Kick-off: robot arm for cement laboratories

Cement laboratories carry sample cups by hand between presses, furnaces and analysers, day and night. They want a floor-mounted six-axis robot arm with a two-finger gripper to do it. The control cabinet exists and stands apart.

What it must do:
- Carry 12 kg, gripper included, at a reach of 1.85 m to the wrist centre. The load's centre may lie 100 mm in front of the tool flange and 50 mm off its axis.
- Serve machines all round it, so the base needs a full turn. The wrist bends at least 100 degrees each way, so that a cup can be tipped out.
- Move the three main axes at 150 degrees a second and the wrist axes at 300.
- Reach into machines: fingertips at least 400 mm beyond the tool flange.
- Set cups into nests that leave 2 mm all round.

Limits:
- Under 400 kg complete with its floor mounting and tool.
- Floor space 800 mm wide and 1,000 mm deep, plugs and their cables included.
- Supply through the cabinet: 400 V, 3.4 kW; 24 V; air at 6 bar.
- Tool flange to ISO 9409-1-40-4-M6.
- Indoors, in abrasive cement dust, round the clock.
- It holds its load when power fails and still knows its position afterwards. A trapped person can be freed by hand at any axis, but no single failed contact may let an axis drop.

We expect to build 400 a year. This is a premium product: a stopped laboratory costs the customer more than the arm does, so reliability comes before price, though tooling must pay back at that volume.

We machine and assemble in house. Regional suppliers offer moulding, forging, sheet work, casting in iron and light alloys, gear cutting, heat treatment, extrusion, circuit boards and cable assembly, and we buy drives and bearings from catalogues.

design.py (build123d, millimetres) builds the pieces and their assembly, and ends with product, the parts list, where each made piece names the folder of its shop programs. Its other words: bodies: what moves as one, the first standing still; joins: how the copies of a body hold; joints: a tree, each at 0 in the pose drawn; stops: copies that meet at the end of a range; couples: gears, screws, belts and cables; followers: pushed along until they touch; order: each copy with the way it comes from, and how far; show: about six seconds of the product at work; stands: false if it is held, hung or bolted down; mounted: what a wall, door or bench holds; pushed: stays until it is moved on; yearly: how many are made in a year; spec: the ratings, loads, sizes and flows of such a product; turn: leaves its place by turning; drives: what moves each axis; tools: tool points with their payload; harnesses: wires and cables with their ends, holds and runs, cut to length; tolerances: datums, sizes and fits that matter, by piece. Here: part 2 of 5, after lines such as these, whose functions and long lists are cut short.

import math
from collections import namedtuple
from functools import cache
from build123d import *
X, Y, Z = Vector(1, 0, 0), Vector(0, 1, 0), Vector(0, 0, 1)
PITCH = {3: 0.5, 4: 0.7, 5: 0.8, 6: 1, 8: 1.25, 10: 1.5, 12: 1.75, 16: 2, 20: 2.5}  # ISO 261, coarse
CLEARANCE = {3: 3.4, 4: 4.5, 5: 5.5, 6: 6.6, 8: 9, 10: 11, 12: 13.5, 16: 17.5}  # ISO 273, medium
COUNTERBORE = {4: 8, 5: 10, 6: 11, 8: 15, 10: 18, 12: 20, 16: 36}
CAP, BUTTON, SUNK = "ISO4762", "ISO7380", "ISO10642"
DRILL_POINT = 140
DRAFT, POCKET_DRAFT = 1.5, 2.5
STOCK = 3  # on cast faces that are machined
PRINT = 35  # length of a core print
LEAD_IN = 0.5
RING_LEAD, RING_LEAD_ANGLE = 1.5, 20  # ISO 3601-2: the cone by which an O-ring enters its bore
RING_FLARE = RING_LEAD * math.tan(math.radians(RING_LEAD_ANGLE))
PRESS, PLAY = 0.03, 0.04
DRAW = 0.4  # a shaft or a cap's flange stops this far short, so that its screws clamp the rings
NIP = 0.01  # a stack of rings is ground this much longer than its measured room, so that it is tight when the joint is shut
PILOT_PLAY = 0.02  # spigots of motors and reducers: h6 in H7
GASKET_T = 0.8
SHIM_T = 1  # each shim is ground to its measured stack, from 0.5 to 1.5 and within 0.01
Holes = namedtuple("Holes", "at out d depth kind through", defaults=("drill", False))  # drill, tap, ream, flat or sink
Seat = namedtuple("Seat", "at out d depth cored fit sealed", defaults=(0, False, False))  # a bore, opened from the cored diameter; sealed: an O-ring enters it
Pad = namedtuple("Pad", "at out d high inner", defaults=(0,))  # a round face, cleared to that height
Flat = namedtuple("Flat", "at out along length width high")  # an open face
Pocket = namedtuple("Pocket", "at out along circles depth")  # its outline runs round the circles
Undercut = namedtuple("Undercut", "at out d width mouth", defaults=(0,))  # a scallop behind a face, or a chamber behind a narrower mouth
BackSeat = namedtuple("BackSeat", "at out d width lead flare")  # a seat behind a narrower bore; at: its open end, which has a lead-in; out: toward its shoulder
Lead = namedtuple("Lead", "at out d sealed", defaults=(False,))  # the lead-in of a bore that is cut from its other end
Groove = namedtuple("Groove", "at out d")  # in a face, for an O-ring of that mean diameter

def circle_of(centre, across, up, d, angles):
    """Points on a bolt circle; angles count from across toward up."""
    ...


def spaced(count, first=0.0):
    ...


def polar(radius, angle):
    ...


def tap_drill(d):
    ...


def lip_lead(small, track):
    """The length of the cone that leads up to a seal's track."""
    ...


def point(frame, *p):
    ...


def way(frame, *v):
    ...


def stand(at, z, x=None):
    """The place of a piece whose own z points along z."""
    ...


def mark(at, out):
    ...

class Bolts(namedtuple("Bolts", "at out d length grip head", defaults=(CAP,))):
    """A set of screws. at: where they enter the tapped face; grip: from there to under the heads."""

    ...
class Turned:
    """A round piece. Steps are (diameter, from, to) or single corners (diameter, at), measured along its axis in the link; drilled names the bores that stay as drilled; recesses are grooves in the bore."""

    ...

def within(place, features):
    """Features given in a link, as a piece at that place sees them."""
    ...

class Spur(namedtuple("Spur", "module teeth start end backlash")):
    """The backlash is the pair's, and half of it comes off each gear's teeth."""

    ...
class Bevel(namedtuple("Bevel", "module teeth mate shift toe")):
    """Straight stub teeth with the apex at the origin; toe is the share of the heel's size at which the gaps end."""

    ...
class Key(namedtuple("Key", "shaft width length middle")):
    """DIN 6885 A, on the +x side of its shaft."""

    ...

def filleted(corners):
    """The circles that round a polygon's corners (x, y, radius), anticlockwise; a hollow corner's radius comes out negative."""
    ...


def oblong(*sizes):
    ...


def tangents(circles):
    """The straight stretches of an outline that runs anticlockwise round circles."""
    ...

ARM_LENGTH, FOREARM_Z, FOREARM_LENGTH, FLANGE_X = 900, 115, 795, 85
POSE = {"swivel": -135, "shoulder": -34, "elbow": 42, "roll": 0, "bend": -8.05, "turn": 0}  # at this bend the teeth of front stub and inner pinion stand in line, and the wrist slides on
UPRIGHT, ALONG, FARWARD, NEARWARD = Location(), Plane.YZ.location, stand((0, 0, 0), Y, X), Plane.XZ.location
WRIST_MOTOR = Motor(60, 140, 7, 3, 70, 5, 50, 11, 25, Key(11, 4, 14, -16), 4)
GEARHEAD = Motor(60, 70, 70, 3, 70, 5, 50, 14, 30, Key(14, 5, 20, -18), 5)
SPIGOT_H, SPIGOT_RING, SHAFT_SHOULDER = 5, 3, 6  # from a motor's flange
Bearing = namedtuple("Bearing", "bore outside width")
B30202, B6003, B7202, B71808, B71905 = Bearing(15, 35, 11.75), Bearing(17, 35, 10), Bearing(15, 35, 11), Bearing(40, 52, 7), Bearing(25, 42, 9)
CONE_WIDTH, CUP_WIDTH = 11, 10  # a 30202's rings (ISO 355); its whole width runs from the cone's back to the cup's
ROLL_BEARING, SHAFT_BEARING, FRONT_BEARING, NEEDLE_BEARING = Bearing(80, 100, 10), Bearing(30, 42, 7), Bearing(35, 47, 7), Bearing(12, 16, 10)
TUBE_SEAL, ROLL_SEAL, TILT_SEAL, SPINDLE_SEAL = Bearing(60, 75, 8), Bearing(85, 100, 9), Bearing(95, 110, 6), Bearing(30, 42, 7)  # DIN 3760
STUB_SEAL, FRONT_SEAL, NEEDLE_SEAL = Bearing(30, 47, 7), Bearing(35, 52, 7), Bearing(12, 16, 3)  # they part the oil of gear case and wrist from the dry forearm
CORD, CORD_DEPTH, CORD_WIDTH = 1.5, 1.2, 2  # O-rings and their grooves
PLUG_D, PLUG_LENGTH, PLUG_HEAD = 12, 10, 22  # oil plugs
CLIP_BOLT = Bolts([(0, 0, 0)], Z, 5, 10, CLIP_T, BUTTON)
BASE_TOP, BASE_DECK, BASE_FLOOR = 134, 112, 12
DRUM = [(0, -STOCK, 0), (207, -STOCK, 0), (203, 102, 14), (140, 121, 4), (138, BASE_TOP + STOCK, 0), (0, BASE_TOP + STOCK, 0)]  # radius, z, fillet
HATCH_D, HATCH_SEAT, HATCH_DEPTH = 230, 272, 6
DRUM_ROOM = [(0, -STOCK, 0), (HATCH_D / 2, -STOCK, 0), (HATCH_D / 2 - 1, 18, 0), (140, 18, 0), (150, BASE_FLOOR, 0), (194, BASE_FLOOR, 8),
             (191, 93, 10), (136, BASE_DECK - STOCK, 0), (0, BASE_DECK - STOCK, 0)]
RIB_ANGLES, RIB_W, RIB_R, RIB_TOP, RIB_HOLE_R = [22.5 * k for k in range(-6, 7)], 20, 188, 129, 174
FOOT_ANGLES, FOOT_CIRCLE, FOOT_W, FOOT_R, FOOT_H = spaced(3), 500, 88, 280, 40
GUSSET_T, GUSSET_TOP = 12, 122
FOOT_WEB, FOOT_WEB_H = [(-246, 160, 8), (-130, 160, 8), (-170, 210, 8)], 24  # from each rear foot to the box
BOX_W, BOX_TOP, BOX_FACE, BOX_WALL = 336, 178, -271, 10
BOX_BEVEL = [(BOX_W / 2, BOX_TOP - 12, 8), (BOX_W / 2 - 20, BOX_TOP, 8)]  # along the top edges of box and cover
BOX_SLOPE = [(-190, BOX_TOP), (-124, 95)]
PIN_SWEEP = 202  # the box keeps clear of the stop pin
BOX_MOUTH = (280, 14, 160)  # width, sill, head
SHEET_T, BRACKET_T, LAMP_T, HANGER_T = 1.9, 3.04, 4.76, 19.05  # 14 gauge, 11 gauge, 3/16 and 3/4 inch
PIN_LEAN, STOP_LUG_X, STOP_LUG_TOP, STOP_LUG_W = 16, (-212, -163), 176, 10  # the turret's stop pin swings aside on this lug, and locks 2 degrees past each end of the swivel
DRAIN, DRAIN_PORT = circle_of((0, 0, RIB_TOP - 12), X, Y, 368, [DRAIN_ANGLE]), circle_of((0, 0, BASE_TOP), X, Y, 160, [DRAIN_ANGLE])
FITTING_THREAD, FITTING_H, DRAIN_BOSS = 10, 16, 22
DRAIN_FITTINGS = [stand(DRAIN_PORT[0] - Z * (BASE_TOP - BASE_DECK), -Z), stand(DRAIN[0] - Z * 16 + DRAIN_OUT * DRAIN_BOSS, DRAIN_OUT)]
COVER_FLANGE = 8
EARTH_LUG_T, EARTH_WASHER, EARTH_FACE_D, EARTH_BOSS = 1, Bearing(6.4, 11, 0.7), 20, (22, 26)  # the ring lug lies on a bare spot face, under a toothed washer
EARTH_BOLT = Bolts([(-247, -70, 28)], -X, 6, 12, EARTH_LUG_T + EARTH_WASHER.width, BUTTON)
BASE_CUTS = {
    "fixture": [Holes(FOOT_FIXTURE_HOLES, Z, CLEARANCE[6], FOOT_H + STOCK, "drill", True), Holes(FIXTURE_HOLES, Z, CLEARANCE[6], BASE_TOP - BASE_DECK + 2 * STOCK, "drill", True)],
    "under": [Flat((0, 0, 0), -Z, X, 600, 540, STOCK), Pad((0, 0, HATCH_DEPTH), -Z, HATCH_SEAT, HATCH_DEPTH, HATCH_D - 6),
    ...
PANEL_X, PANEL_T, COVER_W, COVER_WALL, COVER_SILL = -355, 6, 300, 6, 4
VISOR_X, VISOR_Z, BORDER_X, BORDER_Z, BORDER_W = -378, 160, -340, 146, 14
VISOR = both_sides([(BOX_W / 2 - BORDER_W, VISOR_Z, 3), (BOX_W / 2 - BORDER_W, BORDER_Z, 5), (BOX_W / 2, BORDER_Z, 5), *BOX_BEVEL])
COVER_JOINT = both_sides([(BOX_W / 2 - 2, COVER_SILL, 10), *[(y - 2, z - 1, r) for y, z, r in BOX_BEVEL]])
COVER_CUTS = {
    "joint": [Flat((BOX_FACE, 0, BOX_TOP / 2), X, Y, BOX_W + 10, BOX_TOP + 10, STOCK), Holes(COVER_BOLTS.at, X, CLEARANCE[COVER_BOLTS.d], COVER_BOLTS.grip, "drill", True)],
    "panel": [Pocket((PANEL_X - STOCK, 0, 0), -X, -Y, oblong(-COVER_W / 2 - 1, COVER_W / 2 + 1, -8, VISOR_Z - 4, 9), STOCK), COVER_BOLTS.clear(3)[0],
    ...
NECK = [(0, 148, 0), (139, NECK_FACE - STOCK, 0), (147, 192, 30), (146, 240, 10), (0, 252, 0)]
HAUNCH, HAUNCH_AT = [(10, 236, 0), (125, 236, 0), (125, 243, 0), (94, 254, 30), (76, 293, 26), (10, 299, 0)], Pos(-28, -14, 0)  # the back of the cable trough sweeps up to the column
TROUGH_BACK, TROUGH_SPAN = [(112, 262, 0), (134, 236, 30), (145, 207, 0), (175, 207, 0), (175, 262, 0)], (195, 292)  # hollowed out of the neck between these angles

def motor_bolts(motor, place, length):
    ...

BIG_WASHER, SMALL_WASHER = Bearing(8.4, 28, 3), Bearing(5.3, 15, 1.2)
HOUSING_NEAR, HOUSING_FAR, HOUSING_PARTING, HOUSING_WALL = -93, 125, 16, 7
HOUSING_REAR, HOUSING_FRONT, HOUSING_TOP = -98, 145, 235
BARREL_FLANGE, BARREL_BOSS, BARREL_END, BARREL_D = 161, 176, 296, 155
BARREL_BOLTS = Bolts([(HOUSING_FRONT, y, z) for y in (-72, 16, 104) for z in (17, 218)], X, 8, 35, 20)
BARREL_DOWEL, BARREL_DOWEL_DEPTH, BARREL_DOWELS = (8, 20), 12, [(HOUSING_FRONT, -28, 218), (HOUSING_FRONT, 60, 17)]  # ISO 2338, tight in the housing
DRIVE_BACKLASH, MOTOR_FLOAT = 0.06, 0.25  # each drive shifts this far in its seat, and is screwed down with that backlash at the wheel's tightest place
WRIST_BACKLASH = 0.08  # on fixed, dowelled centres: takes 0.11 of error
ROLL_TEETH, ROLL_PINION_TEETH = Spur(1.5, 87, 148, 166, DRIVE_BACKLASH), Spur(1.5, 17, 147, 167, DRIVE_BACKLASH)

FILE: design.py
BEND_TEETH, BEND_PINION_TEETH = Spur(1, 123, 133, 143, DRIVE_BACKLASH), Spur(1, 17, 132, 144, DRIVE_BACKLASH)
TURN_TEETH, TURN_PINION_TEETH = Spur(1, 107, 120, 130, DRIVE_BACKLASH), Spur(1, 17, 119, 131, DRIVE_BACKLASH)
SUN_TEETH, WRIST_TEETH = Spur(1, 28, 625, 635, WRIST_BACKLASH), Spur(1, 52, -170, -160, WRIST_BACKLASH)
INNER_SUN_TEETH = SUN_TEETH._replace(start=638, end=648)
PINION_BEVEL, CROWN_BEVEL, MITRE_BEVEL = Bevel(2.25, 10, 43, 0.3, 0.68), Bevel(2.25, 43, 10, -0.3, 0.68), Bevel(3, 16, 16, 0, 0.6)
BEVEL_RATIO, WRIST_RATIO = CROWN_BEVEL.teeth / PINION_BEVEL.teeth, WRIST_TEETH.teeth / SUN_TEETH.teeth
PINION_TURNS = [hand * BEVEL_RATIO * POSE["bend"] for hand in (1, -1)]
OUTER_TURN, INNER_TURN = (SUN_TEETH.meshing(WRIST_TEETH, bearing, turned) for bearing, turned in zip((180, 0), PINION_TURNS))
OUTER_AXIS, INNER_AXIS = ALONG * Rot(0, 0, OUTER_TURN), ALONG * Rot(0, 0, INNER_TURN)
CASE_BACK, CASE_FLOOR = 85, 105
Drive = namedtuple("Drive", "centre axis motor shaft")


def wrist_drive(pinion, wheel, bearing, turned, sockets):
    centre = polar(pinion.centres(wheel), bearing)
    axis = ALONG * Pos(*centre) * Rot(0, 0, pinion.meshing(wheel, bearing, turned))
    return Drive(centre, axis, stand((CASE_BACK, *centre), -X, sockets.cross(-X)), stand((CASE_BACK, *centre), -X, way(axis, X)))


DRIVE_4 = wrist_drive(ROLL_PINION_TEETH, ROLL_TEETH, -12, 0, -Y)
DRIVE_5 = wrist_drive(BEND_PINION_TEETH, BEND_TEETH, 130, OUTER_TURN, -Z)
DRIVE_6 = wrist_drive(TURN_PINION_TEETH, TURN_TEETH, 68, INNER_TURN, -Z)
DRIVES = (DRIVE_4, DRIVE_5, DRIVE_6)
WRIST_MOTORS = [DRIVE_4.motor * Pos(0, 0, GEARHEAD.length), DRIVE_5.motor, DRIVE_6.motor]


def motor_pinion(drive, teeth, motor, hub, neck, journal=()):
    """A pinion, the slot in its hub for the motor's key, and the screw that holds it on the shaft."""
    start, shaft_end, head = CASE_BACK + SHAFT_SHOULDER + 1, CASE_BACK + motor.shaft_length, teeth.end - motor.tap - 1
    outside = [(hub, start, teeth.start), (teeth.tip, teeth.start, teeth.end), *journal]
    blank = Turned(drive.axis, outside, [(motor.shaft, start, shaft_end), (CLEARANCE[motor.tap], shaft_end, head), (COUNTERBORE[motor.tap], head, outside[-1][-1])],
                   [(neck, shaft_end + 1.5, teeth.start)], 0.3, (CLEARANCE[motor.tap], COUNTERBORE[motor.tap]))
    r = motor.key.width / 2
    key_slot = [Pocket((hub / 2, 0, 0), X, Z, [(-r, 0, r), (shaft_end - start - 1 - r, 0, r)], (hub - motor.shaft) / 2 + 1)]
    return blank, key_slot, Bolts([(shaft_end, *drive.centre)], X, motor.tap, 5 * math.ceil((head - shaft_end + 1.5 * motor.tap) / 5), head - shaft_end)


TIP_BEARING_X = 170  # the roll pinion's tip runs in the barrel
TIP_SEAT, TIP_THROW, TIP_ENDS = 41, 0.15, (TIP_BEARING_X, TIP_BEARING_X + B6003.width)  # an eccentric bush, pressed in at the angle that gives the backlash; the gearhead follows it
TIP_OFFSET = Vector(DRIVE_4.centre).normalized().rotate(Axis.Z, 90)
TIP_AXIS = ALONG * Pos(Vector(DRIVE_4.centre) + TIP_OFFSET * TIP_THROW)
TIP_BUSH = Turned(TIP_AXIS, [(TIP_SEAT + PRESS, *TIP_ENDS)], [(B6003.outside - 2, *TIP_ENDS)], edge=0.3)
TIP_BUSH_CUTS = TIP_BUSH.own([Seat((TIP_BEARING_X, *DRIVE_4.centre), -X, B6003.outside, B6003.width + 0.5, B6003.outside - 2, True),
                              Holes([point(TIP_AXIS, TIP_OFFSET * 18.8 + Z * TIP_BEARING_X)], -X, 1.5, 1)])  # the dot marks its thick side
ROLL_PINION, ROLL_PINION_SLOT, ROLL_PINION_BOLT = motor_pinion(DRIVE_4, ROLL_PINION_TEETH, GEARHEAD, 25, 21,
                                                               [(21, ROLL_PINION_TEETH.end, TIP_BEARING_X - DRAW), (B6003.bore, TIP_BEARING_X - DRAW, TIP_BEARING_X + B6003.width)])
BEND_PINION, BEND_PINION_SLOT, BEND_PINION_BOLT = motor_pinion(DRIVE_5, BEND_PINION_TEETH, WRIST_MOTOR, 18, 14)
TURN_PINION, TURN_PINION_SLOT, TURN_PINION_BOLT = motor_pinion(DRIVE_6, TURN_PINION_TEETH, WRIST_MOTOR, 18, 14)
GEAR_CASE = oblong(-80, 108, -81, 88, 9)
GEAR_CASE_BOLTS = Bolts([(HOUSING_FRONT, y, z) for y, z in ((-68, -68), (18, -73), (96, -68), (96, 76), (-11, 80), (-73, 17))], -X, 6, 50, 40)
GEAR_CASE_DOWELS = [(HOUSING_FRONT, -48, -70), (HOUSING_FRONT, 76, 76)]
DRIVE_BOLTS = [motor_bolts(GEARHEAD, DRIVE_4.motor, 90)._replace(grip=GEARHEAD.length + WRIST_MOTOR.flange), *[motor_bolts(WRIST_MOTOR, d.motor, 16) for d in DRIVES[1:]]]
DOWEL, DOWEL_DEPTH = (6, 12), 5  # ISO 2338; the second of each pair is a diamond pin
DRIVE_GROOVES = [Groove(d.motor.position, -X, 55.5) for d in DRIVES]
GEAR_CASE_CLIP = stand((CASE_BACK, -24, -54), -X, -Z)
GEAR_CASE_CUTS = {
    "front": [Seat((HOUSING_FRONT, 0, 0), X, 134, HOUSING_FRONT - CASE_FLOOR), *[Seat((HOUSING_FRONT, *d.centre), X, 32, HOUSING_FRONT - CASE_FLOOR - 1) for d in DRIVES],
              Holes(GEAR_CASE_DOWELS, X, DOWEL[0], 8, "ream")],
    "back": [*[cut for d in DRIVES for cut in (Seat(d.motor.position, -X, 31, CASE_FLOOR - CASE_BACK + 2), Seat(d.motor.position, -X, WRIST_MOTOR.spigot + 2 * MOTOR_FLOAT, SPIGOT_H + 1, 31))],
             *DRIVE_GROOVES, *[hole for bolts in DRIVE_BOLTS for hole in bolts.tapped()], *GEAR_CASE_BOLTS.clear(20), *CLIP_BOLT.moved(GEAR_CASE_CLIP).tapped()]}
ROLL_BEARINGS, SPINDLE_END, BARREL_RECESS, ROLL_CAP_END, SPINDLE_FLANGE, TUBE_ROOT = (176, 256), 179, 272, 284, 291, 298
ROLL_STACK_END, ROLL_SEAL_X = ROLL_BEARINGS[1] + ROLL_BEARING.width, ROLL_CAP_END - ROLL_SEAL.width
ROLL_RING_X = (ROLL_STACK_END + BARREL_RECESS) / 2
ROLL_CAP = Turned(ALONG, [(ROLL_BEARING.outside - PLAY, ROLL_STACK_END, BARREL_RECESS + DRAW), (129, BARREL_RECESS + DRAW, ROLL_CAP_END)],
                  [(93, ROLL_STACK_END, ROLL_SEAL_X), (ROLL_SEAL.outside, ROLL_SEAL_X, ROLL_CAP_END)],
                  [(ROLL_BEARING.outside - 2 * CORD_DEPTH, ROLL_RING_X - CORD_WIDTH / 2, ROLL_RING_X + CORD_WIDTH / 2)])
ROLL_CAP_BOLTS = Bolts(circle_of((BARREL_RECESS, 0, 0), Y, Z, 115, spaced(6)), X, 5, 16, 6)
SHAFT_ROOM, FRONT_ROOM = 39, 43
REAR_SEAL_X, REAR_BEARING_X = 163, SPINDLE_END - SHAFT_BEARING.width
SNAP_RING, SNAP_GAP, SNAP_GROOVE = Bearing(29, 33.6, 1.5), 4, 1.6  # WR 30, without lugs: it locates the hollow shaft in its rear bearing
ROLL_SPINDLE = Turned(ALONG, [(ROLL_BEARING.bore, SPINDLE_END, ROLL_STACK_END), (ROLL_SEAL.bore, ROLL_STACK_END, SPINDLE_FLANGE), (126, SPINDLE_FLANGE, TUBE_ROOT), (84 - PLAY, TUBE_ROOT, TUBE_ROOT + 4)],
                      [(SHAFT_ROOM, SPINDLE_END, 203), (66, 203, TUBE_ROOT + 4)])
ROLL_WHEEL = Turned(ALONG, [(ROLL_TEETH.tip, *ROLL_TEETH.span), (85, ROLL_TEETH.end, ROLL_BEARINGS[0]), (ROLL_BEARING.bore - PILOT_PLAY, ROLL_BEARINGS[0], SPINDLE_END)],
                    [(STUB_SEAL.outside, ROLL_TEETH.start, REAR_SEAL_X), (SHAFT_ROOM, REAR_SEAL_X, REAR_BEARING_X), (SHAFT_BEARING.outside, REAR_BEARING_X, SPINDLE_END)])
WHEEL_GROOVE = Groove((SPINDLE_END, 0, 0), -X, 49.5)  # its O-ring lies inside the screws, and keeps the oil out of the forearm
ROLL_GAP = (ROLL_BEARINGS[0] + ROLL_BEARING.width, ROLL_BEARINGS[1])  # back to back; the inner spacer is ground to the measured spindle, wheel and rings, and the outer to it for the preload
INNER_SPACER = Turned(ALONG, [(86, ROLL_GAP[0], ROLL_GAP[1] + NIP)], [(80.2, ROLL_GAP[0], ROLL_GAP[1] + NIP)])
OUTER_SPACER = Turned(ALONG, [(99.8, *ROLL_GAP)], [(94, *ROLL_GAP)])
ROLL_WHEEL_BOLTS = Bolts(circle_of((SPINDLE_END, 0, 0), Y, Z, 62, spaced(6)), -X, 6, 35, 24)
FOREARM_BOLTS = Bolts(circle_of((TUBE_ROOT, 0, 0), Y, Z, 111, spaced(8, 22.5)), -X, 6, 16, TUBE_ROOT - SPINDLE_FLANGE)
FORK_BACK = -180
TUBE_END = FOREARM_LENGTH + FORK_BACK
FRONT_TRACK_END = TUBE_END - 7  # the seal passes clear over the teeth, and a cone of 20 degrees leads it up to its track
FRONT_SEAL_X = FRONT_TRACK_END - FRONT_SEAL.width
FRONT_FLOAT = 1  # on each side of the front bearing's outer ring, as the forearm grows more than the shaft
FRONT_BEARING_X = FRONT_SEAL_X - FRONT_FLOAT - FRONT_BEARING.width
SHAFT_TUBE, SHAFT_TUBE_ENDS, STUB_SEAT, STUB_LENGTH, STUB_BORE = (28.575, 2.8), (184, 588), 24, 25, 13  # 1 1/8 inch tube, ground to length and reamed H7 at both ends
SHAFT_TUBE_LENGTH = SHAFT_TUBE_ENDS[1] - SHAFT_TUBE_ENDS[0]
SHAFT_TUBE_CUTS = [Holes([(0, 0, z)], out, *size) for z, out in ((0, -Z), (SHAFT_TUBE_LENGTH, Z)) for size in ((STUB_SEAT, STUB_LENGTH + 1, "ream"), (STUB_SEAT + 1, (STUB_SEAT + 1) / 2, "sink"))]
STUB_D = STUB_SEAT + 2 * PRESS  # knurled
GEAR_SEAT = 10  # the inner shaft's ends and their keyseats pass clear through the lips
BEND_KEY, TURN_KEY, SUN_KEY = Key(28, 6, 12, 141), Key(GEAR_SEAT, 3, 8, 125), Key(GEAR_SEAT, 3, 8, 643)
INNER_TRACK = (BEND_TEETH.start + lip_lead(GEAR_SEAT, NEEDLE_SEAL.bore), SUN_TEETH.end - lip_lead(GEAR_SEAT, NEEDLE_SEAL.bore))
NEEDLES = (BEND_TEETH.start + 4, SUN_TEETH.end - 4 - NEEDLE_BEARING.width)
NEEDLE_SEALS = (NEEDLES[0] + NEEDLE_BEARING.width + NEEDLE_SEAL.width, NEEDLES[1] - NEEDLE_SEAL.width)
BEND_HUB_END, BEND_SHOULDER = 153, 29.2
REAR_STUB = Turned(OUTER_AXIS, [(BEND_KEY.shaft + PRESS, BEND_TEETH.start, BEND_HUB_END), (BEND_SHOULDER, BEND_HUB_END),
                                (SHAFT_BEARING.bore, BEND_HUB_END + lip_lead(BEND_SHOULDER, STUB_SEAL.bore), SPINDLE_END), (33, SPINDLE_END, SHAFT_TUBE_ENDS[0]),
                                (STUB_D, SHAFT_TUBE_ENDS[0], SHAFT_TUBE_ENDS[0] + STUB_LENGTH)],
                   [(NEEDLE_BEARING.outside, BEND_TEETH.start, NEEDLE_SEALS[0]), (STUB_BORE, NEEDLE_SEALS[0], SHAFT_TUBE_ENDS[0] + STUB_LENGTH)],
                   [(SNAP_RING.bore, REAR_BEARING_X - SNAP_GROOVE, REAR_BEARING_X)], drilled=[STUB_BORE])
FRONT_STUB = Turned(OUTER_AXIS, [(STUB_D, SHAFT_TUBE_ENDS[1] - STUB_LENGTH, SHAFT_TUBE_ENDS[1]), (38, SHAFT_TUBE_ENDS[1], FRONT_BEARING_X),
                                 (FRONT_BEARING.bore, FRONT_BEARING_X, FRONT_TRACK_END), (SUN_TEETH.tip, TUBE_END, SUN_TEETH.end)],
                    [(STUB_BORE, SHAFT_TUBE_ENDS[1] - STUB_LENGTH, NEEDLE_SEALS[1]), (NEEDLE_BEARING.outside, NEEDLE_SEALS[1], SUN_TEETH.end)], [(25, TUBE_END, SUN_TEETH.start)], drilled=[STUB_BORE])
BEND_WHEEL = Turned(OUTER_AXIS, [(BEND_TEETH.tip, *BEND_TEETH.span), (38, BEND_TEETH.end, BEND_HUB_END)], [(BEND_KEY.shaft, BEND_TEETH.start, BEND_HUB_END)], edge=0.3)
INNER_SHAFT = Turned(INNER_AXIS, [(GEAR_SEAT, TURN_TEETH.start, BEND_TEETH.start), (NEEDLE_BEARING.bore, *INNER_TRACK), (GEAR_SEAT, SUN_TEETH.end, INNER_SUN_TEETH.end)], edge=0.3)
TURN_WHEEL = Turned(INNER_AXIS, [(TURN_TEETH.tip, *TURN_TEETH.span)], [(GEAR_SEAT - PRESS / 2, *TURN_TEETH.span)], edge=0.3)
INNER_SUN = Turned(INNER_AXIS, [(SUN_TEETH.tip, *INNER_SUN_TEETH.span)], [(GEAR_SEAT - PRESS / 2, *INNER_SUN_TEETH.span)], edge=0.3)
END_FLOAT = 0.4  # of the inner shaft; it and the tube are ground to length within 0.02, and the six turned lengths between hold 0.05
THRUST_T = BEND_TEETH.start - TURN_TEETH.end - END_FLOAT / 2
THRUST_WASHER = Turned(UPRIGHT, [(22, 0, THRUST_T)], [(GEAR_SEAT + 0.2, 0, THRUST_T)], edge=0.3)

# ---------------------------------------------------------------- barrel and forearm tube
BARREL = [(0, HOUSING_FRONT, 0), (92, HOUSING_FRONT, 0), (90, 180, 6), (BARREL_D / 2 + 3, 183, 3), (BARREL_D / 2, BARREL_END + STOCK, 0), (0, BARREL_END + STOCK, 0)]
BARREL_ROOM = [(0, HOUSING_FRONT - PRINT, 0), (64, HOUSING_FRONT - PRINT, 0), (66, HOUSING_FRONT - STOCK, 0), (65, 166, 0), (45, 166, 0), (45, 192, 0), (68, 194, 8),
               (67, 248, 8), (44.5, 250, 0), (44, BARREL_END + STOCK, 0),
               (42, BARREL_END + PRINT, 0), (0, BARREL_END + PRINT, 0)]
LAMP_BOLTS = Bolts([(BARREL_FLANGE, y, 212) for y in (62, 80)], X, 5, 16, LAMP_T, BUTTON)
BARREL_PLUGS = [Holes([Vector(171, 0, FOREARM_Z) + out * 91], out, PLUG_D, 22, "tap") for out in circle_of((0, 0, 0), Y, Z, 2, (30, -60))]  # fill and drain
HANGER_BOLTS = Bolts([(BARREL_FLANGE, y, 11) for y in (-46, -10)], X, 6, 30, HANGER_T)

BARREL_CUTS = {
    "back": [Flat((HOUSING_FRONT, HOUSING_PARTING, FOREARM_Z), -X, Y, 230, 250, STOCK), Seat((HOUSING_FRONT, 0, FOREARM_Z), -X, 140, 25, 86),
             Holes(BARREL_DOWELS, -X, BARREL_DOWEL[0], BARREL_DOWEL[1] - BARREL_DOWEL_DEPTH + 1, "ream"),
             *within(Pos(0, 0, -FOREARM_Z), [Seat((HOUSING_FRONT, *DRIVE_4.centre), -X, TIP_SEAT + 3, TIP_BEARING_X - HOUSING_FRONT),
                                             Seat((TIP_BEARING_X, *DRIVE_4.centre), -X, 30, B6003.width + 2), Seat(TIP_BUSH.place.position, -X, TIP_SEAT, B6003.width, 30, True),
                                             *GEAR_CASE_BOLTS.tapped(), Holes(GEAR_CASE_DOWELS, -X, DOWEL[0], 6, "ream")])],
    "front": [Pad((BARREL_END, 0, FOREARM_Z), X, 170, STOCK, 84), Seat((BARREL_END, 0, FOREARM_Z), X, 130, BARREL_END - BARREL_RECESS, 84),
              Seat((BARREL_RECESS, 0, FOREARM_Z), X, 95, BARREL_RECESS - 169, 86),
              Seat((BARREL_RECESS, 0, FOREARM_Z), X, ROLL_BEARING.outside, BARREL_RECESS - ROLL_BEARINGS[0], 95, True, sealed=True),
              *ROLL_CAP_BOLTS.moved(Pos(0, 0, FOREARM_Z)).tapped(), *BARREL_BOLTS.clear(12)],
    "jig": [*LAMP_BOLTS.tapped(16), *HANGER_BOLTS.tapped(16), *BARREL_PLUGS, mark((BARREL_END - 4, BARREL_D / 2, FOREARM_Z), Y)]}
FOREARM_TUBE = [(0, TUBE_ROOT - 6, 0), (74, TUBE_ROOT - 6, 0), (74, 304, 5), (62, 321, 12), (52, 330, 14), (44, 560, 0), (0, 560, 0)]
FLARE_ROWS = [(548, 42, 42, 2), (566, 46, 46, 2), (582, 62, 56, 2.6), (596, 72, 61, 3.4), (TUBE_END + 6, 73, 61, 3.6)]  # x, half width, half height, fullness
FOREARM_ROOM = [(0, TUBE_ROOT - PRINT - 2, 0), (38, TUBE_ROOT - PRINT, 0), (38, 316, 0), (45, 334, 0), (35.5, 556, 0), (35.5, 579, 8), (16, 587, 0),
                (16, TUBE_END + PRINT, 0), (0, TUBE_END + PRINT + 1, 0)]
WRIST_BOLTS = Bolts([(TUBE_END, y, z) for y in (-44, 44) for z in (-42, 42)], -X, 8, 30, 16)
WRIST_DOWELS = [(TUBE_END, 0, z) for z in (-46, 46)]
SCALLOP_D, SCALLOP_W, SCALLOP_OUT = 75, 32, 28.5
FOREARM_CLIP, CLIP_BOSS_D = stand((602, 75, 0), Y, (1, 0, -0.45)), 20
FOREARM_CUTS = {
    "side": [Pad(FOREARM_CLIP.position, Y, CLIP_BOSS_D + 6, 2 * STOCK), *CLIP_BOLT.moved(FOREARM_CLIP).tapped(), mark((TUBE_ROOT + 3, FOREARM_TUBE[1][0], 0), Y)],
    "root": [Pad((TUBE_ROOT, 0, 0), -X, 160, 2 * STOCK, 72), Seat((TUBE_ROOT, 0, 0), -X, 84, 5, 72, True), *FOREARM_BOLTS.tapped()],
    "end": [Flat((TUBE_END, 0, 0), X, Y, 156, 132, 2 * STOCK), Seat((TUBE_END, 0, 0), X, FRONT_ROOM, 33, 28),
            Seat((TUBE_END, 0, 0), X, FRONT_SEAL.outside, TUBE_END - FRONT_SEAL_X, FRONT_ROOM, True), Seat((FRONT_SEAL_X, 0, 0), X, FRONT_BEARING.outside, FRONT_BEARING.width + 2 * FRONT_FLOAT, FRONT_ROOM, True),
            Holes(WRIST_BOLTS.at, X, CLEARANCE[8], WRIST_BOLTS.grip, "drill", True), Holes(WRIST_DOWELS, X, DOWEL[0], 6, "ream"),
            *[Undercut(Vector(x - WRIST_BOLTS.grip - SCALLOP_W, y, z) + Vector(0, y, z).normalized() * SCALLOP_OUT, X, SCALLOP_D, SCALLOP_W) for x, y, z in WRIST_BOLTS.at]]}

# ---------------------------------------------------------------- wrist
FORK_ROWS = [(FORK_BACK - 6, 73, 61, 3.6, 61), (-148, 74, 61, 3.7, 62), (-104, 65, 62, 4.6, 66), (-56, 57, 63, 5.4, 68), (-8, 54, 60, 5.4, 62)]  # as FLARE_ROWS, and the belly's depth
CHEEK_R, CHEEK_Y, FORK_GAP, FORK_THROAT, CHEEK_BORE = 64, 62, 38, -66, 100
SCOOP, SCOOP_W = [(-10, 30), (-66, 34), (-121, 72), (-10, 72)], 72
FORK_RIB = (-150, -40, 67, 14)  # on the far side: from, to, out to, half height
NEAR_CHEEK = [(0, -78.5, 0), (34, -77, 4), (40, -68, 3), (57, -63, 7), (CHEEK_R - 1, -30, 30)]  # closed, with a boss for its bearing: radius, y, fillet
NEAR_RIB, NEAR_RIB_Y = [(0, -166, 0), (11, -164, 0), (17, -128, 60), (18, -20, 0), (0, -20, 0)], -56  # half round, over the pinion's bearings
NEAR_FLOOR = 59
PINION_Y = SUN_TEETH.centres(WRIST_TEETH)
PINION_SHOULDER, FORK_POCKET_FLOOR, PINION_HOLE, WHEEL_END = -59, -140, 28.5, INNER_SUN_TEETH.end - FOREARM_LENGTH
PINION_SHIMS = (FORK_POCKET_FLOOR, PINION_SHOULDER - SHIM_T)  # the cups slide in their bore (H7); the rear shim sets 0.02 of preload, the front one the pinion's cone distance
PINION_BEARINGS = (FORK_POCKET_FLOOR + SHIM_T, PINION_SHIMS[1] - B30202.width)  # face to face
CONE_FRONTS = (PINION_BEARINGS[0] + B30202.width - CONE_WIDTH, PINION_BEARINGS[1] + CONE_WIDTH)  # short spacer and pinion's shoulder reach into the cups to clamp the cones
BEARING_PLATE_BOLTS = Bolts(circle_of((0, 0, -FORK_POCKET_FLOOR), X, Y, 45, spaced(4, 45)), Z, 4, 12, BRACKET_T, BUTTON)
PINION_AXES = [stand((0, PINION_Y, 0), -X, Y), stand((0, -PINION_Y, 0), -X, -Y)]  # bend, turn: z runs back from the cones' apex
PINION_KEY, CROSS_KEY, MITRE_KEY = Key(14, 5, 18, 158), Key(17, 5, 12, 50), Key(17, 5, 10, -22)
PINION_NOSE, MITRE_NOSE, MITRE_BACK, MITRE_ROOM = 34, 16, 28.5, 50


def bevel_rim(bevel, nose, back, most=math.inf):
    """The corners of a pinion's blank: its nose, the teeth's tips at the heel, topped to a diameter at most, and the back cone down to a diameter."""
    tip = bevel.tip
    behind = lambda d: (d, tip.Z + (tip.X - d / 2) * math.tan(bevel.cone))
    crest = [(most, tip.Z * most / 2 / tip.X), behind(most)] if most < 2 * tip.X else [(2 * tip.X, tip.Z)]
    return [(2 * tip.X * nose / tip.Z, nose), *crest, behind(back)]


PINION_SHAFT = Turned(UPRIGHT, [*bevel_rim(PINION_BEVEL, PINION_NOSE, 19), (19, -CONE_FRONTS[1]), (B30202.bore, -CONE_FRONTS[1], -WHEEL_END - 1),
                                (PINION_KEY.shaft, -WHEEL_END - 1, -WRIST_TEETH.start - DRAW)], edge=0.3)
LONG_SPACER = Turned(UPRIGHT, [(19, -PINION_BEARINGS[1], -PINION_BEARINGS[0] - B30202.width)], [(15.5, -PINION_BEARINGS[1], -PINION_BEARINGS[0] - B30202.width)], edge=0.3, drilled=[15.5])
SHORT_SPACER = Turned(UPRIGHT, [(19, -CONE_FRONTS[0], -WHEEL_END)], [(15.1, -CONE_FRONTS[0], -WHEEL_END)], edge=0.3)
WRIST_WHEEL = Turned(UPRIGHT, [(WRIST_TEETH.tip, *WRIST_TEETH.span), (28, WRIST_TEETH.end, WHEEL_END)], [(PINION_KEY.shaft - PRESS, WRIST_TEETH.start, WHEEL_END)], edge=0.3)
CROWN_SEAT, CROWN_BACK, CROWN_BORE, CROWN_RECESS, TRUNNION_D = 51, 57.4, 30, 68, 64
COVER_BEARING_Y, BODY_BEARING_Y, BODY_HALF, TILT_SEAL_Y = 58, 28, 26, 19
CROSS_BEARINGS = (BODY_BEARING_Y, BODY_BEARING_Y + B71808.width)  # a preloaded pair, back to back: tilt body and cross shaft are one stiff axle from cheek to cheek
BODY_END, JOURNAL_END = CROSS_BEARINGS[1] + B71808.width, COVER_BEARING_Y + CONE_WIDTH
COVER_SHIM_Y = COVER_BEARING_Y + B30202.width  # shims behind the sliding cups centre the axle and preload it
CROWN_NOSE = PINION_Y + CROWN_BEVEL.tip.Z * CROWN_RECESS / 2 / CROWN_BEVEL.tip.X
CROWN_D = TILT_SEAL.bore - 0.4  # the near wheel passes both lips
CROWN_WHEEL = Turned(UPRIGHT, [(CROWN_RECESS, CROWN_NOSE), (CROWN_D, PINION_Y + CROWN_BEVEL.tip.Z * CROWN_D / 2 / CROWN_BEVEL.tip.X, CROWN_BACK)],
                     [(CROWN_RECESS - 1, CROWN_NOSE, CROWN_SEAT), (CROWN_BORE, CROWN_SEAT, CROWN_BACK)], edge=0.3)
CROWN_FACE = CROWN_SEAT - SHIM_T  # shims set the backlash of the three bevel pairs
CROWN_BOLTS = Bolts(circle_of((0, 0, CROWN_FACE), X, Y, 52, spaced(10)), Z, 5, 12, CROWN_BACK - CROWN_FACE, SUNK)
CROWN_SPIGOT = [(CROWN_BORE - PLAY / 2, CROWN_FACE, CROWN_BACK), (23.5, CROWN_BACK, COVER_BEARING_Y)]
TILT_BODY = Turned(FARWARD, [(TRUNNION_D, -BODY_END, -BODY_HALF), (TILT_SEAL.bore, -BODY_HALF, BODY_HALF), (TRUNNION_D, BODY_HALF, CROWN_FACE), *CROWN_SPIGOT, (B30202.bore, COVER_BEARING_Y, JOURNAL_END)],
                   [(B71808.outside, -BODY_END, -BODY_BEARING_Y), (MITRE_ROOM, -BODY_BEARING_Y, BODY_HALF), (0, BODY_HALF, JOURNAL_END)])
TAIL_SHOULDER = -MITRE_BACK - SHIM_T  # this shim preloads the spindle's bearings, which stand back to back
NOSE_BEARING_X, TAIL_BEARING_X, TAIL_CAP_X, MITRE_FLOOR = 26, TAIL_SHOULDER - B7202.width, -48.5, -27.5
SPINDLE_SEAL_X, BODY_R = NOSE_BEARING_X + B71905.width, TILT_SEAL.bore / 2
TILT_BODY_CUTS = {
    "nose": [Seat((BODY_R, 0, 0), X, 38, BODY_R - MITRE_FLOOR), Seat((BODY_R, 0, 0), X, B71905.outside, BODY_R - NOSE_BEARING_X, 38, True), Undercut((MITRE_FLOOR, 0, 0), X, MITRE_ROOM + 1, 27, 38)],
    "tail": [Seat((-BODY_R, 0, 0), -X, 30, BODY_R + MITRE_FLOOR + 1), Seat((-BODY_R, 0, 0), -X, B7202.outside, BODY_R + TAIL_SHOULDER, 30, True)],
    "crown": CROWN_BOLTS.moved(FARWARD).tapped(),
    "jig": [mark((0, 14, -BODY_R), -Z)]}
MITRE_RIM = bevel_rim(MITRE_BEVEL, MITRE_NOSE, 43, MITRE_ROOM - 0.6)
CROSS_SHOULDER = BODY_BEARING_Y - SHIM_T
CROSS_SHAFT = Turned(NEARWARD, [*MITRE_RIM, (MITRE_RIM[-1][0], CROSS_SHOULDER), (B71808.bore, CROSS_SHOULDER, BODY_END - DRAW), (CROSS_KEY.shaft, BODY_END - DRAW, COVER_BEARING_Y - DRAW),
                                (B30202.bore, COVER_BEARING_Y - DRAW, JOURNAL_END)], edge=0.3)
CROWN_HUB = Turned(NEARWARD, [(44, BODY_END, BODY_END + 1), (TRUNNION_D, BODY_END + 1, CROWN_FACE), *CROWN_SPIGOT], [(CROSS_KEY.shaft - PRESS, BODY_END, COVER_BEARING_Y)], edge=0.3)
MITRE_GEAR = Turned(stand((0, 0, 0), -X, Z), [*MITRE_RIM, (27, MITRE_RIM[-1][1], MITRE_BACK)],
                    [(MITRE_KEY.shaft - PRESS, MITRE_NOSE, MITRE_BACK - LEAD_IN), (MITRE_KEY.shaft + 2 * LEAD_IN, MITRE_BACK)], edge=0.3)  # the fit alone holds the peak torque
MITRE_TURN = 180 / MITRE_BEVEL.teeth  # a gap faces the cross shaft's tooth
TOOL_PILOT, TOOL_RECESS, TOOL_CIRCLE = 50, 25, 40  # ISO 9409-1-40-4-M6
FLANGE_D = 68
FLANGE_SPINDLE = Turned(stand((0, 0, 0), X, Z), [(B7202.bore, TAIL_BEARING_X + DRAW, DRAW - MITRE_BACK), (MITRE_KEY.shaft, DRAW - MITRE_BACK, -MITRE_NOSE),
                                                 (24, -MITRE_NOSE, NOSE_BEARING_X - 1), (B71905.bore, NOSE_BEARING_X - 1, SPINDLE_SEAL_X),
                                                 (SPINDLE_SEAL.bore, SPINDLE_SEAL_X, 62), (32, 62, 66), (FLANGE_D, 66, 78), (TOOL_PILOT - PLAY, 78, FLANGE_X)],
                        [(0, TAIL_BEARING_X + DRAW, FLANGE_X - 6), (TOOL_RECESS, FLANGE_X - 6, FLANGE_X)])
WRIST_COVER = Turned(UPRIGHT, [(CHEEK_BORE - PILOT_PLAY, COVER_BEARING_Y, CHEEK_Y), (121, CHEEK_Y, FORK_RIB[2]), (72, 68.5), (68, 73)],
                     [(B30202.outside, COVER_BEARING_Y, COVER_SHIM_Y + SHIM_T), (0, COVER_SHIM_Y + SHIM_T, 73)])
COVER_REBATE = Seat(Y * CHEEK_Y, Y, CHEEK_BORE + 2 * CORD_WIDTH, CORD_DEPTH, 90)  # the cover's flange squeezes an O-ring in it
WRIST_COVER_BOLTS = Bolts(circle_of((0, 0, CHEEK_Y), X, Y, 110, spaced(8, 22.5)), Z, 4, 12, 4, SUNK)
COVER_RIB = [(hand * x, hand * y, r) for hand in (1, -1) for x, y, r in ((64, -9, 1), (64, 9, 1), (52, 18.5, -8.5), (0, 0, 46), (-52, 18.5, -8.5))]  # the fork's rib runs on over the cover's dome
SHAFT_WASHER, WHEEL_WASHER = Bearing(4.3, 15, 2.5), Bearing(5.3, 20, 3)  # hardened
SPINDLE_WASHER = Turned(ALONG, [(22, TAIL_BEARING_X - 4.5, TAIL_BEARING_X)], edge=0.3)
END_BOLTS = {"turn wheel": Bolts([(TURN_TEETH.start, 0, 0)], -X, 4, 10, SHAFT_WASHER.width), "inner sun": Bolts([(INNER_SUN_TEETH.end, 0, 0)], X, 4, 10, SHAFT_WASHER.width),
             "pinion": Bolts([(0, 0, -WRIST_TEETH.start)], Z, 5, 12, WHEEL_WASHER.width), "spindle": Bolts([(TAIL_BEARING_X, 0, 0)], -X, 6, 16, SPINDLE_WASHER.length, SUNK)}
TAIL_CAP = Bearing(31, B7202.outside, 8)  # a rubber-covered end cap
WRIST_PLUG = Holes([(-84, FORK_RIB[2], 0)], Y, PLUG_D, 22, "tap", True)  # rolled up to fill, down to drain
FORK_POCKET, FORK_HOLLOW = [(-PINION_Y, 0, 28.5), (PINION_Y, 0, 28.5)], [(0, -30, 16), (0, 30, 16)]
TILT_SEAL_SEATS = [BackSeat(out * (TILT_SEAL_Y - 2), out, TILT_SEAL.outside, TILT_SEAL.width + 2, 3, flare) for out, flare in ((Y, 3), (-Y, 1))]  # the seals go in from the fork's gap, up to a shoulder
FORK_CUTS = {
    "back": [Flat((FORK_BACK, 0, 0), -X, Y, 156, 132, 2 * STOCK), Pocket((FORK_BACK, 0, 0), -X, Y, FORK_POCKET, FORK_POCKET_FLOOR - FORK_BACK),
             Holes([(FORK_POCKET_FLOOR, y, 0) for y in (-PINION_Y, PINION_Y)], -X, PINION_HOLE, -FORK_POCKET_FLOOR - 42, "flat"),
             *[Seat((FORK_POCKET_FLOOR, y, 0), -X, B30202.outside, PINION_SHOULDER - FORK_POCKET_FLOOR, PINION_HOLE, True) for y in (-PINION_Y, PINION_Y)],
             *within(Pos(FOREARM_LENGTH, 0, 0), [*WRIST_BOLTS.tapped(), Holes(WRIST_DOWELS, -X, DOWEL[0], 8, "ream")])],
    "far": [Pad((0, CHEEK_Y, 0), Y, 132, 3 * STOCK, 84), COVER_REBATE, Pad((0, -NEAR_FLOOR, 0), Y, 66, 5),
            Seat((0, CHEEK_Y - CORD_DEPTH, 0), Y, CHEEK_BORE, CHEEK_Y - CORD_DEPTH + NEAR_FLOOR, 90, True), *TILT_SEAL_SEATS,
            Seat((0, -NEAR_FLOOR, 0), Y, B30202.outside, COVER_SHIM_Y + SHIM_T - NEAR_FLOOR, 0, True), *WRIST_COVER_BOLTS.moved(FARWARD).tapped(), WRIST_PLUG],
    "jig": [*[hole for axis in PINION_AXES for hole in BEARING_PLATE_BOLTS.moved(axis).tapped()], *[mark(Y * 24 + out * CHEEK_R, out) for out in (X, -Z)]]}

# ---------------------------------------------------------------- tool, in the hand's frame
ROD, ROD_ENDS = (22.225, 3), (87, 277)  # 7/8 inch tube
ADAPTER_END, ROD_FLANGE_X, GRIPPER_X = 95, (265, 280), (311, 404)  # the gripper's body has room for its closing spring
TOOL_ADAPTER = Turned(ALONG, [(66, 80, ADAPTER_END)], [(TOOL_PILOT, 80, FLANGE_X), (16, FLANGE_X, ROD_ENDS[0]), (22.3, ROD_ENDS[0], ADAPTER_END)])
ROD_FLANGE = Turned(ALONG, [(62, *ROD_FLANGE_X), (TOOL_RECESS - PLAY, ROD_FLANGE_X[1], ROD_FLANGE_X[1] + 3)], [(22.3, ROD_FLANGE_X[0], ROD_ENDS[1]), (16, ROD_ENDS[1], ROD_FLANGE_X[1] + 3)])
GRIPPER_ADAPTER = Turned(ALONG, [(60, ROD_FLANGE_X[1], GRIPPER_X[0])], [(TOOL_RECESS, ROD_FLANGE_X[1], ROD_FLANGE_X[1] + 4), (12, ROD_FLANGE_X[1] + 4, GRIPPER_X[0])], edge=1, drilled=[12])
TOOL_BOLTS = Bolts(circle_of((FLANGE_X, 0, 0), Y, Z, TOOL_CIRCLE, spaced(4, 45)), X, 6, 12, 4)
TOOL_DOWEL = [(FLANGE_X, 0, TOOL_CIRCLE / 2)]
ROD_BOLTS = Bolts(circle_of((ROD_FLANGE_X[1], 0, 0), Y, Z, TOOL_CIRCLE, spaced(4, 45)), -X, 6, 25, ROD_FLANGE_X[1] - ROD_FLANGE_X[0], BUTTON)
GRIPPER_BOLTS = Bolts([(GRIPPER_X[0], y, 0) for y in (-22, 22)], -X, 5, 20, 12)
GRIPPER_W, GRIPPER_H, JAW_STROKE, JAW_Y, JAW_END = 84, 50, 8, 20, 442
FINGER_X, FINGER_Z, FINGER_T = (414, 565), (-15, 8), 12
RACK, RACK_AT, RACK_PINION_D = (7, 32, 7), Vector(GRIPPER_X[1] - 18, 0, sum(FINGER_Z) / 2), 10
FINGER_BOLTS = Bolts([(x, JAW_Y, sum(FINGER_Z) / 2) for x in (422, 435)], Y, 5, 20, FINGER_T, BUTTON)
GRIP_PINS, GRIP_PIN_D, GRIP_PIN_H, GRIP_SHANK = (528, 546), 9, 13, (5, 10)
GRIP_PIN = Turned(UPRIGHT, [(GRIP_PIN_D, -GRIP_PIN_H, 0), (GRIP_SHANK[0] + PRESS, 0, GRIP_SHANK[1])])
FINGER_STUDS = Bolts([(x, JAW_Y + FINGER_T / 2, FINGER_Z[1]) for x in (487, 557)], Z, 5, 12, SMALL_WASHER.width)
HOLDER, HOLDER_LEAN, HOLDER_LENGTH, HOLDER_STUD = Pos(344, 8, GRIPPER_H / 2) * Rot(0, 0, -35), 55, 28, 8
HOLDER_MOUTH = Pos(-5, 0, 44) * Rot(0, -HOLDER_LEAN, 0)
SENSOR_SOCKET, THROTTLE_PORT = stand((394, GRIPPER_W / 2, 12), Y, X), stand((0, 18, 7), Y, X)
GRIPPER_PORTS = [stand((x, -GRIPPER_W / 2, -4), -Y, X) for x in (343, 375)]
SENSOR_PLATE = (GRIPPER_X[0] + 2, 386, 56, 6.35)  # from, to, width, thickness
SENSOR_BLOCK, SENSOR_BLOCK_H = oblong(SENSOR_PLATE[1] + 1, 410, -22, 22, 2), 7  # the jaw sensors, under the gripper's nose
SENSOR_BOLTS = Bolts([(x, y, -GRIPPER_H / 2) for x in (345, 372) for y in (-18, 18)], -Z, 5, 16, SENSOR_PLATE[3], BUTTON)
TWIN = Pos(0, 0, sum(FINGER_Z)) * Rot(180, 0, 0)  # the near jaw is the far one turned over
NEAR_FINGER = Pos(0, -2 * JAW_Y - FINGER_T, 0)

# ---------------------------------------------------------------- brackets, in the elbow's frame
SHELF_Z, SHELF_X, SHELF_FAR, BEND_R = 322, (-150, 51), 50, 4
BRACKET_SIDE = [(-97, 221, 10), (-95, 104, 3), (7, 102, 10), (108, 155, 5), (106, 215, 10)]  # below the shelf, in x and z
VALVES = Pos(-78, -45, SHELF_Z)
VALVE_BASE, VALVE_ROWS, REGULATOR_BODY = (86, 76, 24), (-22, 0, 22), (40, 22, 20)
VALVE_BOLTS = Bolts([point(VALVES, x, y, 0) for x in (-32, 32) for y in (-25, 25)], -Z, 5, 12, BRACKET_T)
REGULATOR = Pos(6, -40, SHELF_Z)
REGULATOR_BOLTS = Bolts([point(REGULATOR, x, 0, 0) for x in (-14, 14)], -Z, 5, 12, BRACKET_T)
LAMP, LAMP_D, LAMP_H, LAMP_HOLE, LAMP_BRACKET_W = Pos(184, 71, 256), 26, 52, 16.5, 32
LAMP_THREAD, LAMP_TAIL, GLAND_THREAD = 16, 12, 20
HANGER = filleted([(-106, -41, 6), (-1, -41, 6), (-1, 21, 5), (-55, 21, 5), (-55, -8, 8), (-106, -14, 6)])  # in y and z
HANGER_CLAMP = stand((BARREL_FLANGE + HANGER_T, -62, -28), X, -Z)
SHELF_GLAND, GLAND_HOLE = Pos(-134, 18, SHELF_Z), 20.5
SHELF_CLIP = stand((-34, 38, SHELF_Z), Z, Y)


# ================================================================ sketches and features that pieces share
def outline(circles, plane=Plane.XY):
    """A sketch that runs round circles (x, y, radius)."""
    with BuildSketch(plane) as sketch:
        if len(circles) == 1:
            with Locations(circles[0][:2]):
                Circle(circles[0][2])
        else:
            lines = tangents(circles)
            with BuildLine():
                for (a, b), (c, _) in zip(lines, lines[1:] + lines[:1]):
                    Line(a, b)
                    TangentArc(b, c, tangent=b - a)
            make_face()
    return sketch.sketch


def polygon(corners, plane=Plane.XY):
    with BuildSketch(plane) as sketch:
        with BuildLine():
            Polyline(*[c[:2] for c in corners], close=True)
        make_face()
        for x, y, radius in (c for c in corners if len(c) > 2 and c[2]):
            fillet(sketch.vertices().sort_by_distance((x, y, 0))[0], radius)
    return sketch.sketch


def spun(corners, place=UPRIGHT, angle=360):
    """A solid of revolution through corners (radius, z, fillet)."""
    return place * Solid.revolve(polygon(corners, Plane.XZ).face(), angle, Axis.Z)


def drafted(circles, plane, *heights, edge=0.0, draft=DRAFT):
    """A cast block that narrows away from its plane, to one or both sides, with its far edges rounded."""
    halves = []
    for height in heights:
        block = Solid.extrude(outline(circles, plane).face(), plane.z_dir * height)
        block = block.draft([f for f in block.faces() if abs(f.normal_at().dot(plane.z_dir)) < 0.5], plane, draft * math.copysign(1, height))
        halves.append(block.fillet(edge, block.faces().sort_by(Axis(plane.origin, plane.z_dir * height))[-1].edges()) if edge else block)
    return halves[0].fuse(*halves[1:]) if halves[1:] else halves[0]


def sector(centre, radii, angles, corner=5):
    """The outline of a stop lug."""
    spots = [polar(radii[0], angles[0]), polar(radii[1], angles[0]), polar(radii[1], angles[1]), polar(radii[0], angles[1]), polar(radii[0] + 1, sum(angles) / 2)]
    return filleted([(centre[0] + x, centre[1] + y, corner) for x, y in spots])


def flowing(rows):
    """A loft along x through sections (x, half width, half height, fullness, and the depth below if it differs) whose sides lean in from z = 0."""
    sections = []
    for x, wide, above, full, *below in rows:
        quarter = [(math.cos(t) ** (2 / full), math.sin(t) ** (2 / full)) for t in (math.radians(a) for a in (8, 25, 45, 65, 82))]
        arch = [(1, 0), *quarter, (0, 1), *[(-u, v) for u, v in quarter[::-1]], (-1, 0)]
        lean = math.tan(math.radians(DRAFT))
        sections.append(Wire([Edge.make_spline([Vector(x, s * u * (wide - lean * high * v), s * v * high) for u, v in arch],
                                               [Vector(0, -s * lean, s), Vector(0, -s * lean, -s)]) for s, high in ((1, above), (-1, *(below or [above])))]))
    return Solid.make_loft(sections)


def gable(at, out, pull, reach=400):
    """What lies beyond a cast face that stands along the pull: the face falls back to both sides of the parting."""
    fall = reach * math.tan(math.radians(DRAFT))
    plane = Plane(at, x_dir=out, z_dir=out.cross(pull))
    return Solid.extrude(polygon([(0, 0), (-fall, -reach), (reach, -reach), (reach, reach), (-fall, reach)], plane.offset(-reach)).face(), plane.z_dir * 2 * reach)


def drilled(holes):
    """The drill that goes first, and the depth of its full diameter."""
    if holes.kind == "tap":
        return tap_drill(holes.d), holes.depth + 2 * PITCH[holes.d]
    return (holes.d - 0.2, holes.depth + 1) if holes.kind == "ream" else (holes.d, holes.depth)


def hole_section(holes):
    """Half a hole, as (radius, z) under its mouth."""
    r, (drill, deep) = holes.d / 2, drilled(holes)
    if holes.kind == "sink":
        return [(0, 0), (r, 0), (0, -r)]
    mouth = [(0, 0), (r, 0), (r, -holes.depth)]
    if holes.through or holes.kind == "flat":
        return mouth + [(0, -holes.depth)]
    pilot = [(drill / 2, -holes.depth), (drill / 2, -deep)] if drill < holes.d else []
    return mouth + pilot + [(0, -deep - drill / 2 / math.tan(math.radians(DRILL_POINT / 2)))]


def cutters(feature):
    """What a feature takes away."""
    if isinstance(feature, Holes):
        hole = spun(hole_section(feature))
        return [stand(p, feature.out) * hole for p in feature.at]
    plane = Plane(feature.at, x_dir=getattr(feature, "along", None), z_dir=feature.out)
    if isinstance(feature, (Seat, Lead)):
        r, (flare, lead) = feature.d / 2, (RING_FLARE, RING_LEAD) if feature.sealed else (LEAD_IN * 0.6,) * 2
        mouth = [(r + flare, 0), (r, -lead)] if getattr(feature, "fit", True) else [(r, 0)]
        floor = [(r, -feature.depth), (0, -feature.depth)] if isinstance(feature, Seat) else [(0, -lead)]
        return [spun([(0, 0), *mouth, *floor], plane.location)]
    if isinstance(feature, BackSeat):
        r = feature.d / 2
        return [spun([(0, 0), (r + feature.flare, 0), (r, feature.lead), (r, feature.width), (0, feature.width)], plane.location)]
    if isinstance(feature, Groove):
        return [plane * ring(feature.d - CORD_WIDTH, feature.d + CORD_WIDTH, -CORD_DEPTH, 0)]
    if isinstance(feature, Pocket):
        return [Solid.extrude(outline(feature.circles, plane).face(), -feature.out * feature.depth)]
    if isinstance(feature, Flat):
        return [plane * Pos(-feature.length / 2, -feature.width / 2) * Solid.make_box(feature.length, feature.width, feature.high)]
    return [Solid.make_cylinder(feature.d / 2, feature.high if isinstance(feature, Pad) else feature.width, plane)]


def machine(*lists):
    """Cuts faces, seats and holes from the piece that is being built."""
    for features in lists:
        add([solid for feature in features for solid in cutters(feature)], mode=Mode.SUBTRACT)


# ================================================================ castings: blank, core, machined piece
def box_block(inset=0.0):
    """The connector box, which slopes down into the drum and keeps clear of the stop pin."""
    (top_x, top_z), (low_x, low_z) = BOX_SLOPE
    floor, rear = (BASE_FLOOR, BOX_FACE + 16) if inset else (-STOCK, BOX_FACE - 40)
    with BuildPart() as box:
        add(drafted(oblong(rear, -90, -BOX_W / 2 - 2 + inset, BOX_W / 2 + 2 - inset, 20), Plane.XY.offset(floor), top_z - inset - floor, edge=12))
        extrude(polygon([(top_x - inset, top_z), (low_x - inset, low_z), (0, low_z - 30), (0, top_z + 9), (top_x - inset - 7, top_z + 9)], Plane.XZ), BOX_W, both=True, mode=Mode.SUBTRACT)
        add(spun([(0, 124 - 1.6 * inset, 0), (PIN_SWEEP + inset - 4, 124 - 1.6 * inset, 10), (PIN_SWEEP + inset + 4, top_z + 5, 0), (0, top_z + 5, 0)]), mode=Mode.SUBTRACT)
        (y0, z0, _), (y1, z1, _) = BOX_BEVEL
        for hand in (-1, 1):
            extrude(polygon([(hand * y0, z0), (hand * y0, z1), (hand * y1, z1)], Plane.YZ), rear, dir=X, mode=Mode.SUBTRACT)
    return box.part


def base_foot():
    with BuildPart() as foot:
        add(drafted(oblong(150, FOOT_R, -FOOT_W / 2, FOOT_W / 2, 10), Plane.XY.offset(-STOCK), GUSSET_TOP + STOCK, edge=3))
        extrude(polygon([(FOOT_R + 5, FOOT_H - 2), (FOOT_R + 5, BASE_TOP), (198, BASE_TOP), (FOOT_R - 14, FOOT_H + 3)], Plane.XZ), FOOT_W, both=True, mode=Mode.SUBTRACT)
        add(drafted(oblong(204, FOOT_R + 30, GUSSET_T - FOOT_W / 2, FOOT_W / 2 - GUSSET_T, 12), Plane.XY.offset(BASE_TOP), FOOT_H - BASE_TOP, edge=4, draft=POCKET_DRAFT), mode=Mode.SUBTRACT)
    return foot.part


def stop_lug():
    foot = STOP_LUG_W / 2 + (STOP_LUG_TOP - BASE_DECK) * math.tan(math.radians(PIN_LEAN))
    with BuildPart() as lug:
        add(drafted(oblong(*STOP_LUG_X, -2 * foot, 2 * foot, 3), Plane.XY.offset(BASE_DECK), BOX_TOP - BASE_DECK))
        extrude(polygon([(-foot, BASE_DECK), (foot, BASE_DECK), (STOP_LUG_W / 2, STOP_LUG_TOP, 3), (-STOP_LUG_W / 2, STOP_LUG_TOP, 3)], Plane.YZ), BOX_FACE, mode=Mode.INTERSECT)
    return lug.part

@cache
def base_blank():
    with BuildPart() as blank:
        add(spun(DRUM))
        add(box_block())
        add(stop_lug())
        add([Rot(0, 0, angle) * base_foot() for angle in FOOT_ANGLES])
        web = drafted(FOOT_WEB, Plane.XY.offset(-STOCK), FOOT_WEB_H + STOCK, edge=3)
        add([web, web.mirror(Plane.XZ)])
        rib = drafted(oblong(125, RIB_R, -RIB_W / 2 - 1, RIB_W / 2 + 1, 5), Plane.XY.offset(96), RIB_TOP - 96, edge=2)
        add([Rot(0, 0, angle) * rib for angle in RIB_ANGLES])
        add(drafted([(DRAIN[0].X, DRAIN[0].Y, 16)], Plane.XY.offset(90), DRAIN[0].Z - 88))
        add(gable((BOX_FACE + GASKET_T - 2 * STOCK, 0, -STOCK), -X, Z), mode=Mode.SUBTRACT)
    return blank.part


def base_prints():
    """Under the hatch, and a block that stands on the parting behind the box."""
    width, _, head = BOX_MOUTH
    block = drafted(oblong(BOX_FACE - PRINT - 10, BOX_FACE + 10, -width / 2 - 10, width / 2 + 10, 10), Plane.XY.offset(-STOCK), head + 8)
    return [drafted([(0, 0, HATCH_D / 2)], Plane.XY.offset(-STOCK), -PRINT), block & gable((BOX_FACE + GASKET_T - 2 * STOCK, 0, -STOCK), -X, Z)]


def earth_boss():
    (x, y, z), (length, width) = EARTH_BOLT.at[0], EARTH_BOSS
    return drafted(oblong(x - STOCK, x + length, y - width / 2, y + width / 2, 2.5), Plane.XY.offset(BASE_FLOOR - 1), z + width / 2 - BASE_FLOOR + 1, edge=1)


@cache
def base_core():
    width, sill, head = BOX_MOUTH
    with BuildPart() as core:
        add(spun(DRUM_ROOM))
        add(DRAIN_FITTINGS[1] * ring(0, DRAIN_BOSS + 2, -2 * DRAIN_BOSS, 0), mode=Mode.SUBTRACT)
        add(box_block(BOX_WALL))
        extrude(outline(oblong(-width / 2, width / 2, sill, head, 14), Plane.YZ.offset(BOX_FACE + 30)), -45)
        add(earth_boss(), mode=Mode.SUBTRACT)
        add(base_prints())
    return core.part


def make_base():
    with BuildPart() as base:
        add(base_blank())
        add(base_core(), mode=Mode.SUBTRACT)
        machine(*BASE_CUTS.values())
    return base.part


@cache
def rear_cover_blank():
    joint = Plane.YZ.offset(BOX_FACE + STOCK)
    with BuildPart() as blank:
        add(drafted(filleted(VISOR), joint, VISOR_X - BOX_FACE - STOCK, edge=1.5))
        extrude(polygon([(BORDER_X, BORDER_Z), (VISOR_X - 1, VISOR_Z + 2), (VISOR_X - 1, BORDER_Z)], Plane.XZ), BOX_W, both=True, mode=Mode.SUBTRACT)
        add(drafted(filleted(COVER_JOINT), joint, -COVER_FLANGE - STOCK))
        add(drafted(oblong(-COVER_W / 2, COVER_W / 2, COVER_SILL + 1, BOX_TOP - 4, 10), joint, PANEL_X - BOX_FACE - 2 * STOCK + 1))
        add(drafted(oblong((BORDER_W - BOX_W) / 2, (BOX_W - BORDER_W) / 2, BORDER_Z + 0.5, BOX_BEVEL[0][1] + 2, 3), joint, BORDER_X - BOX_FACE - STOCK))
    return blank.part


def rear_cover_core():
    joint = Plane.YZ.offset(BOX_FACE + STOCK)
    room = oblong(COVER_WALL - COVER_W / 2, COVER_W / 2 - COVER_WALL, COVER_SILL + 1 + COVER_WALL, BOX_TOP - 10, 8)
    return drafted(room, joint, PANEL_X + PANEL_T - BOX_FACE - STOCK, PRINT, edge=3)


def make_rear_cover():
    with BuildPart() as cover:
        add(rear_cover_blank())
        add(rear_cover_core(), mode=Mode.SUBTRACT)
        machine(*COVER_CUTS.values())
    return cover.part


def turret_neck():
    first, last = TROUGH_SPAN
    with BuildPart() as neck:
        add(spun(NECK))
        add(spun(HAUNCH, HAUNCH_AT * Rot(0, 0, 180), 180))
        add(spun(TROUGH_BACK, Rot(0, 0, first), last - first), mode=Mode.SUBTRACT)
    return neck.part
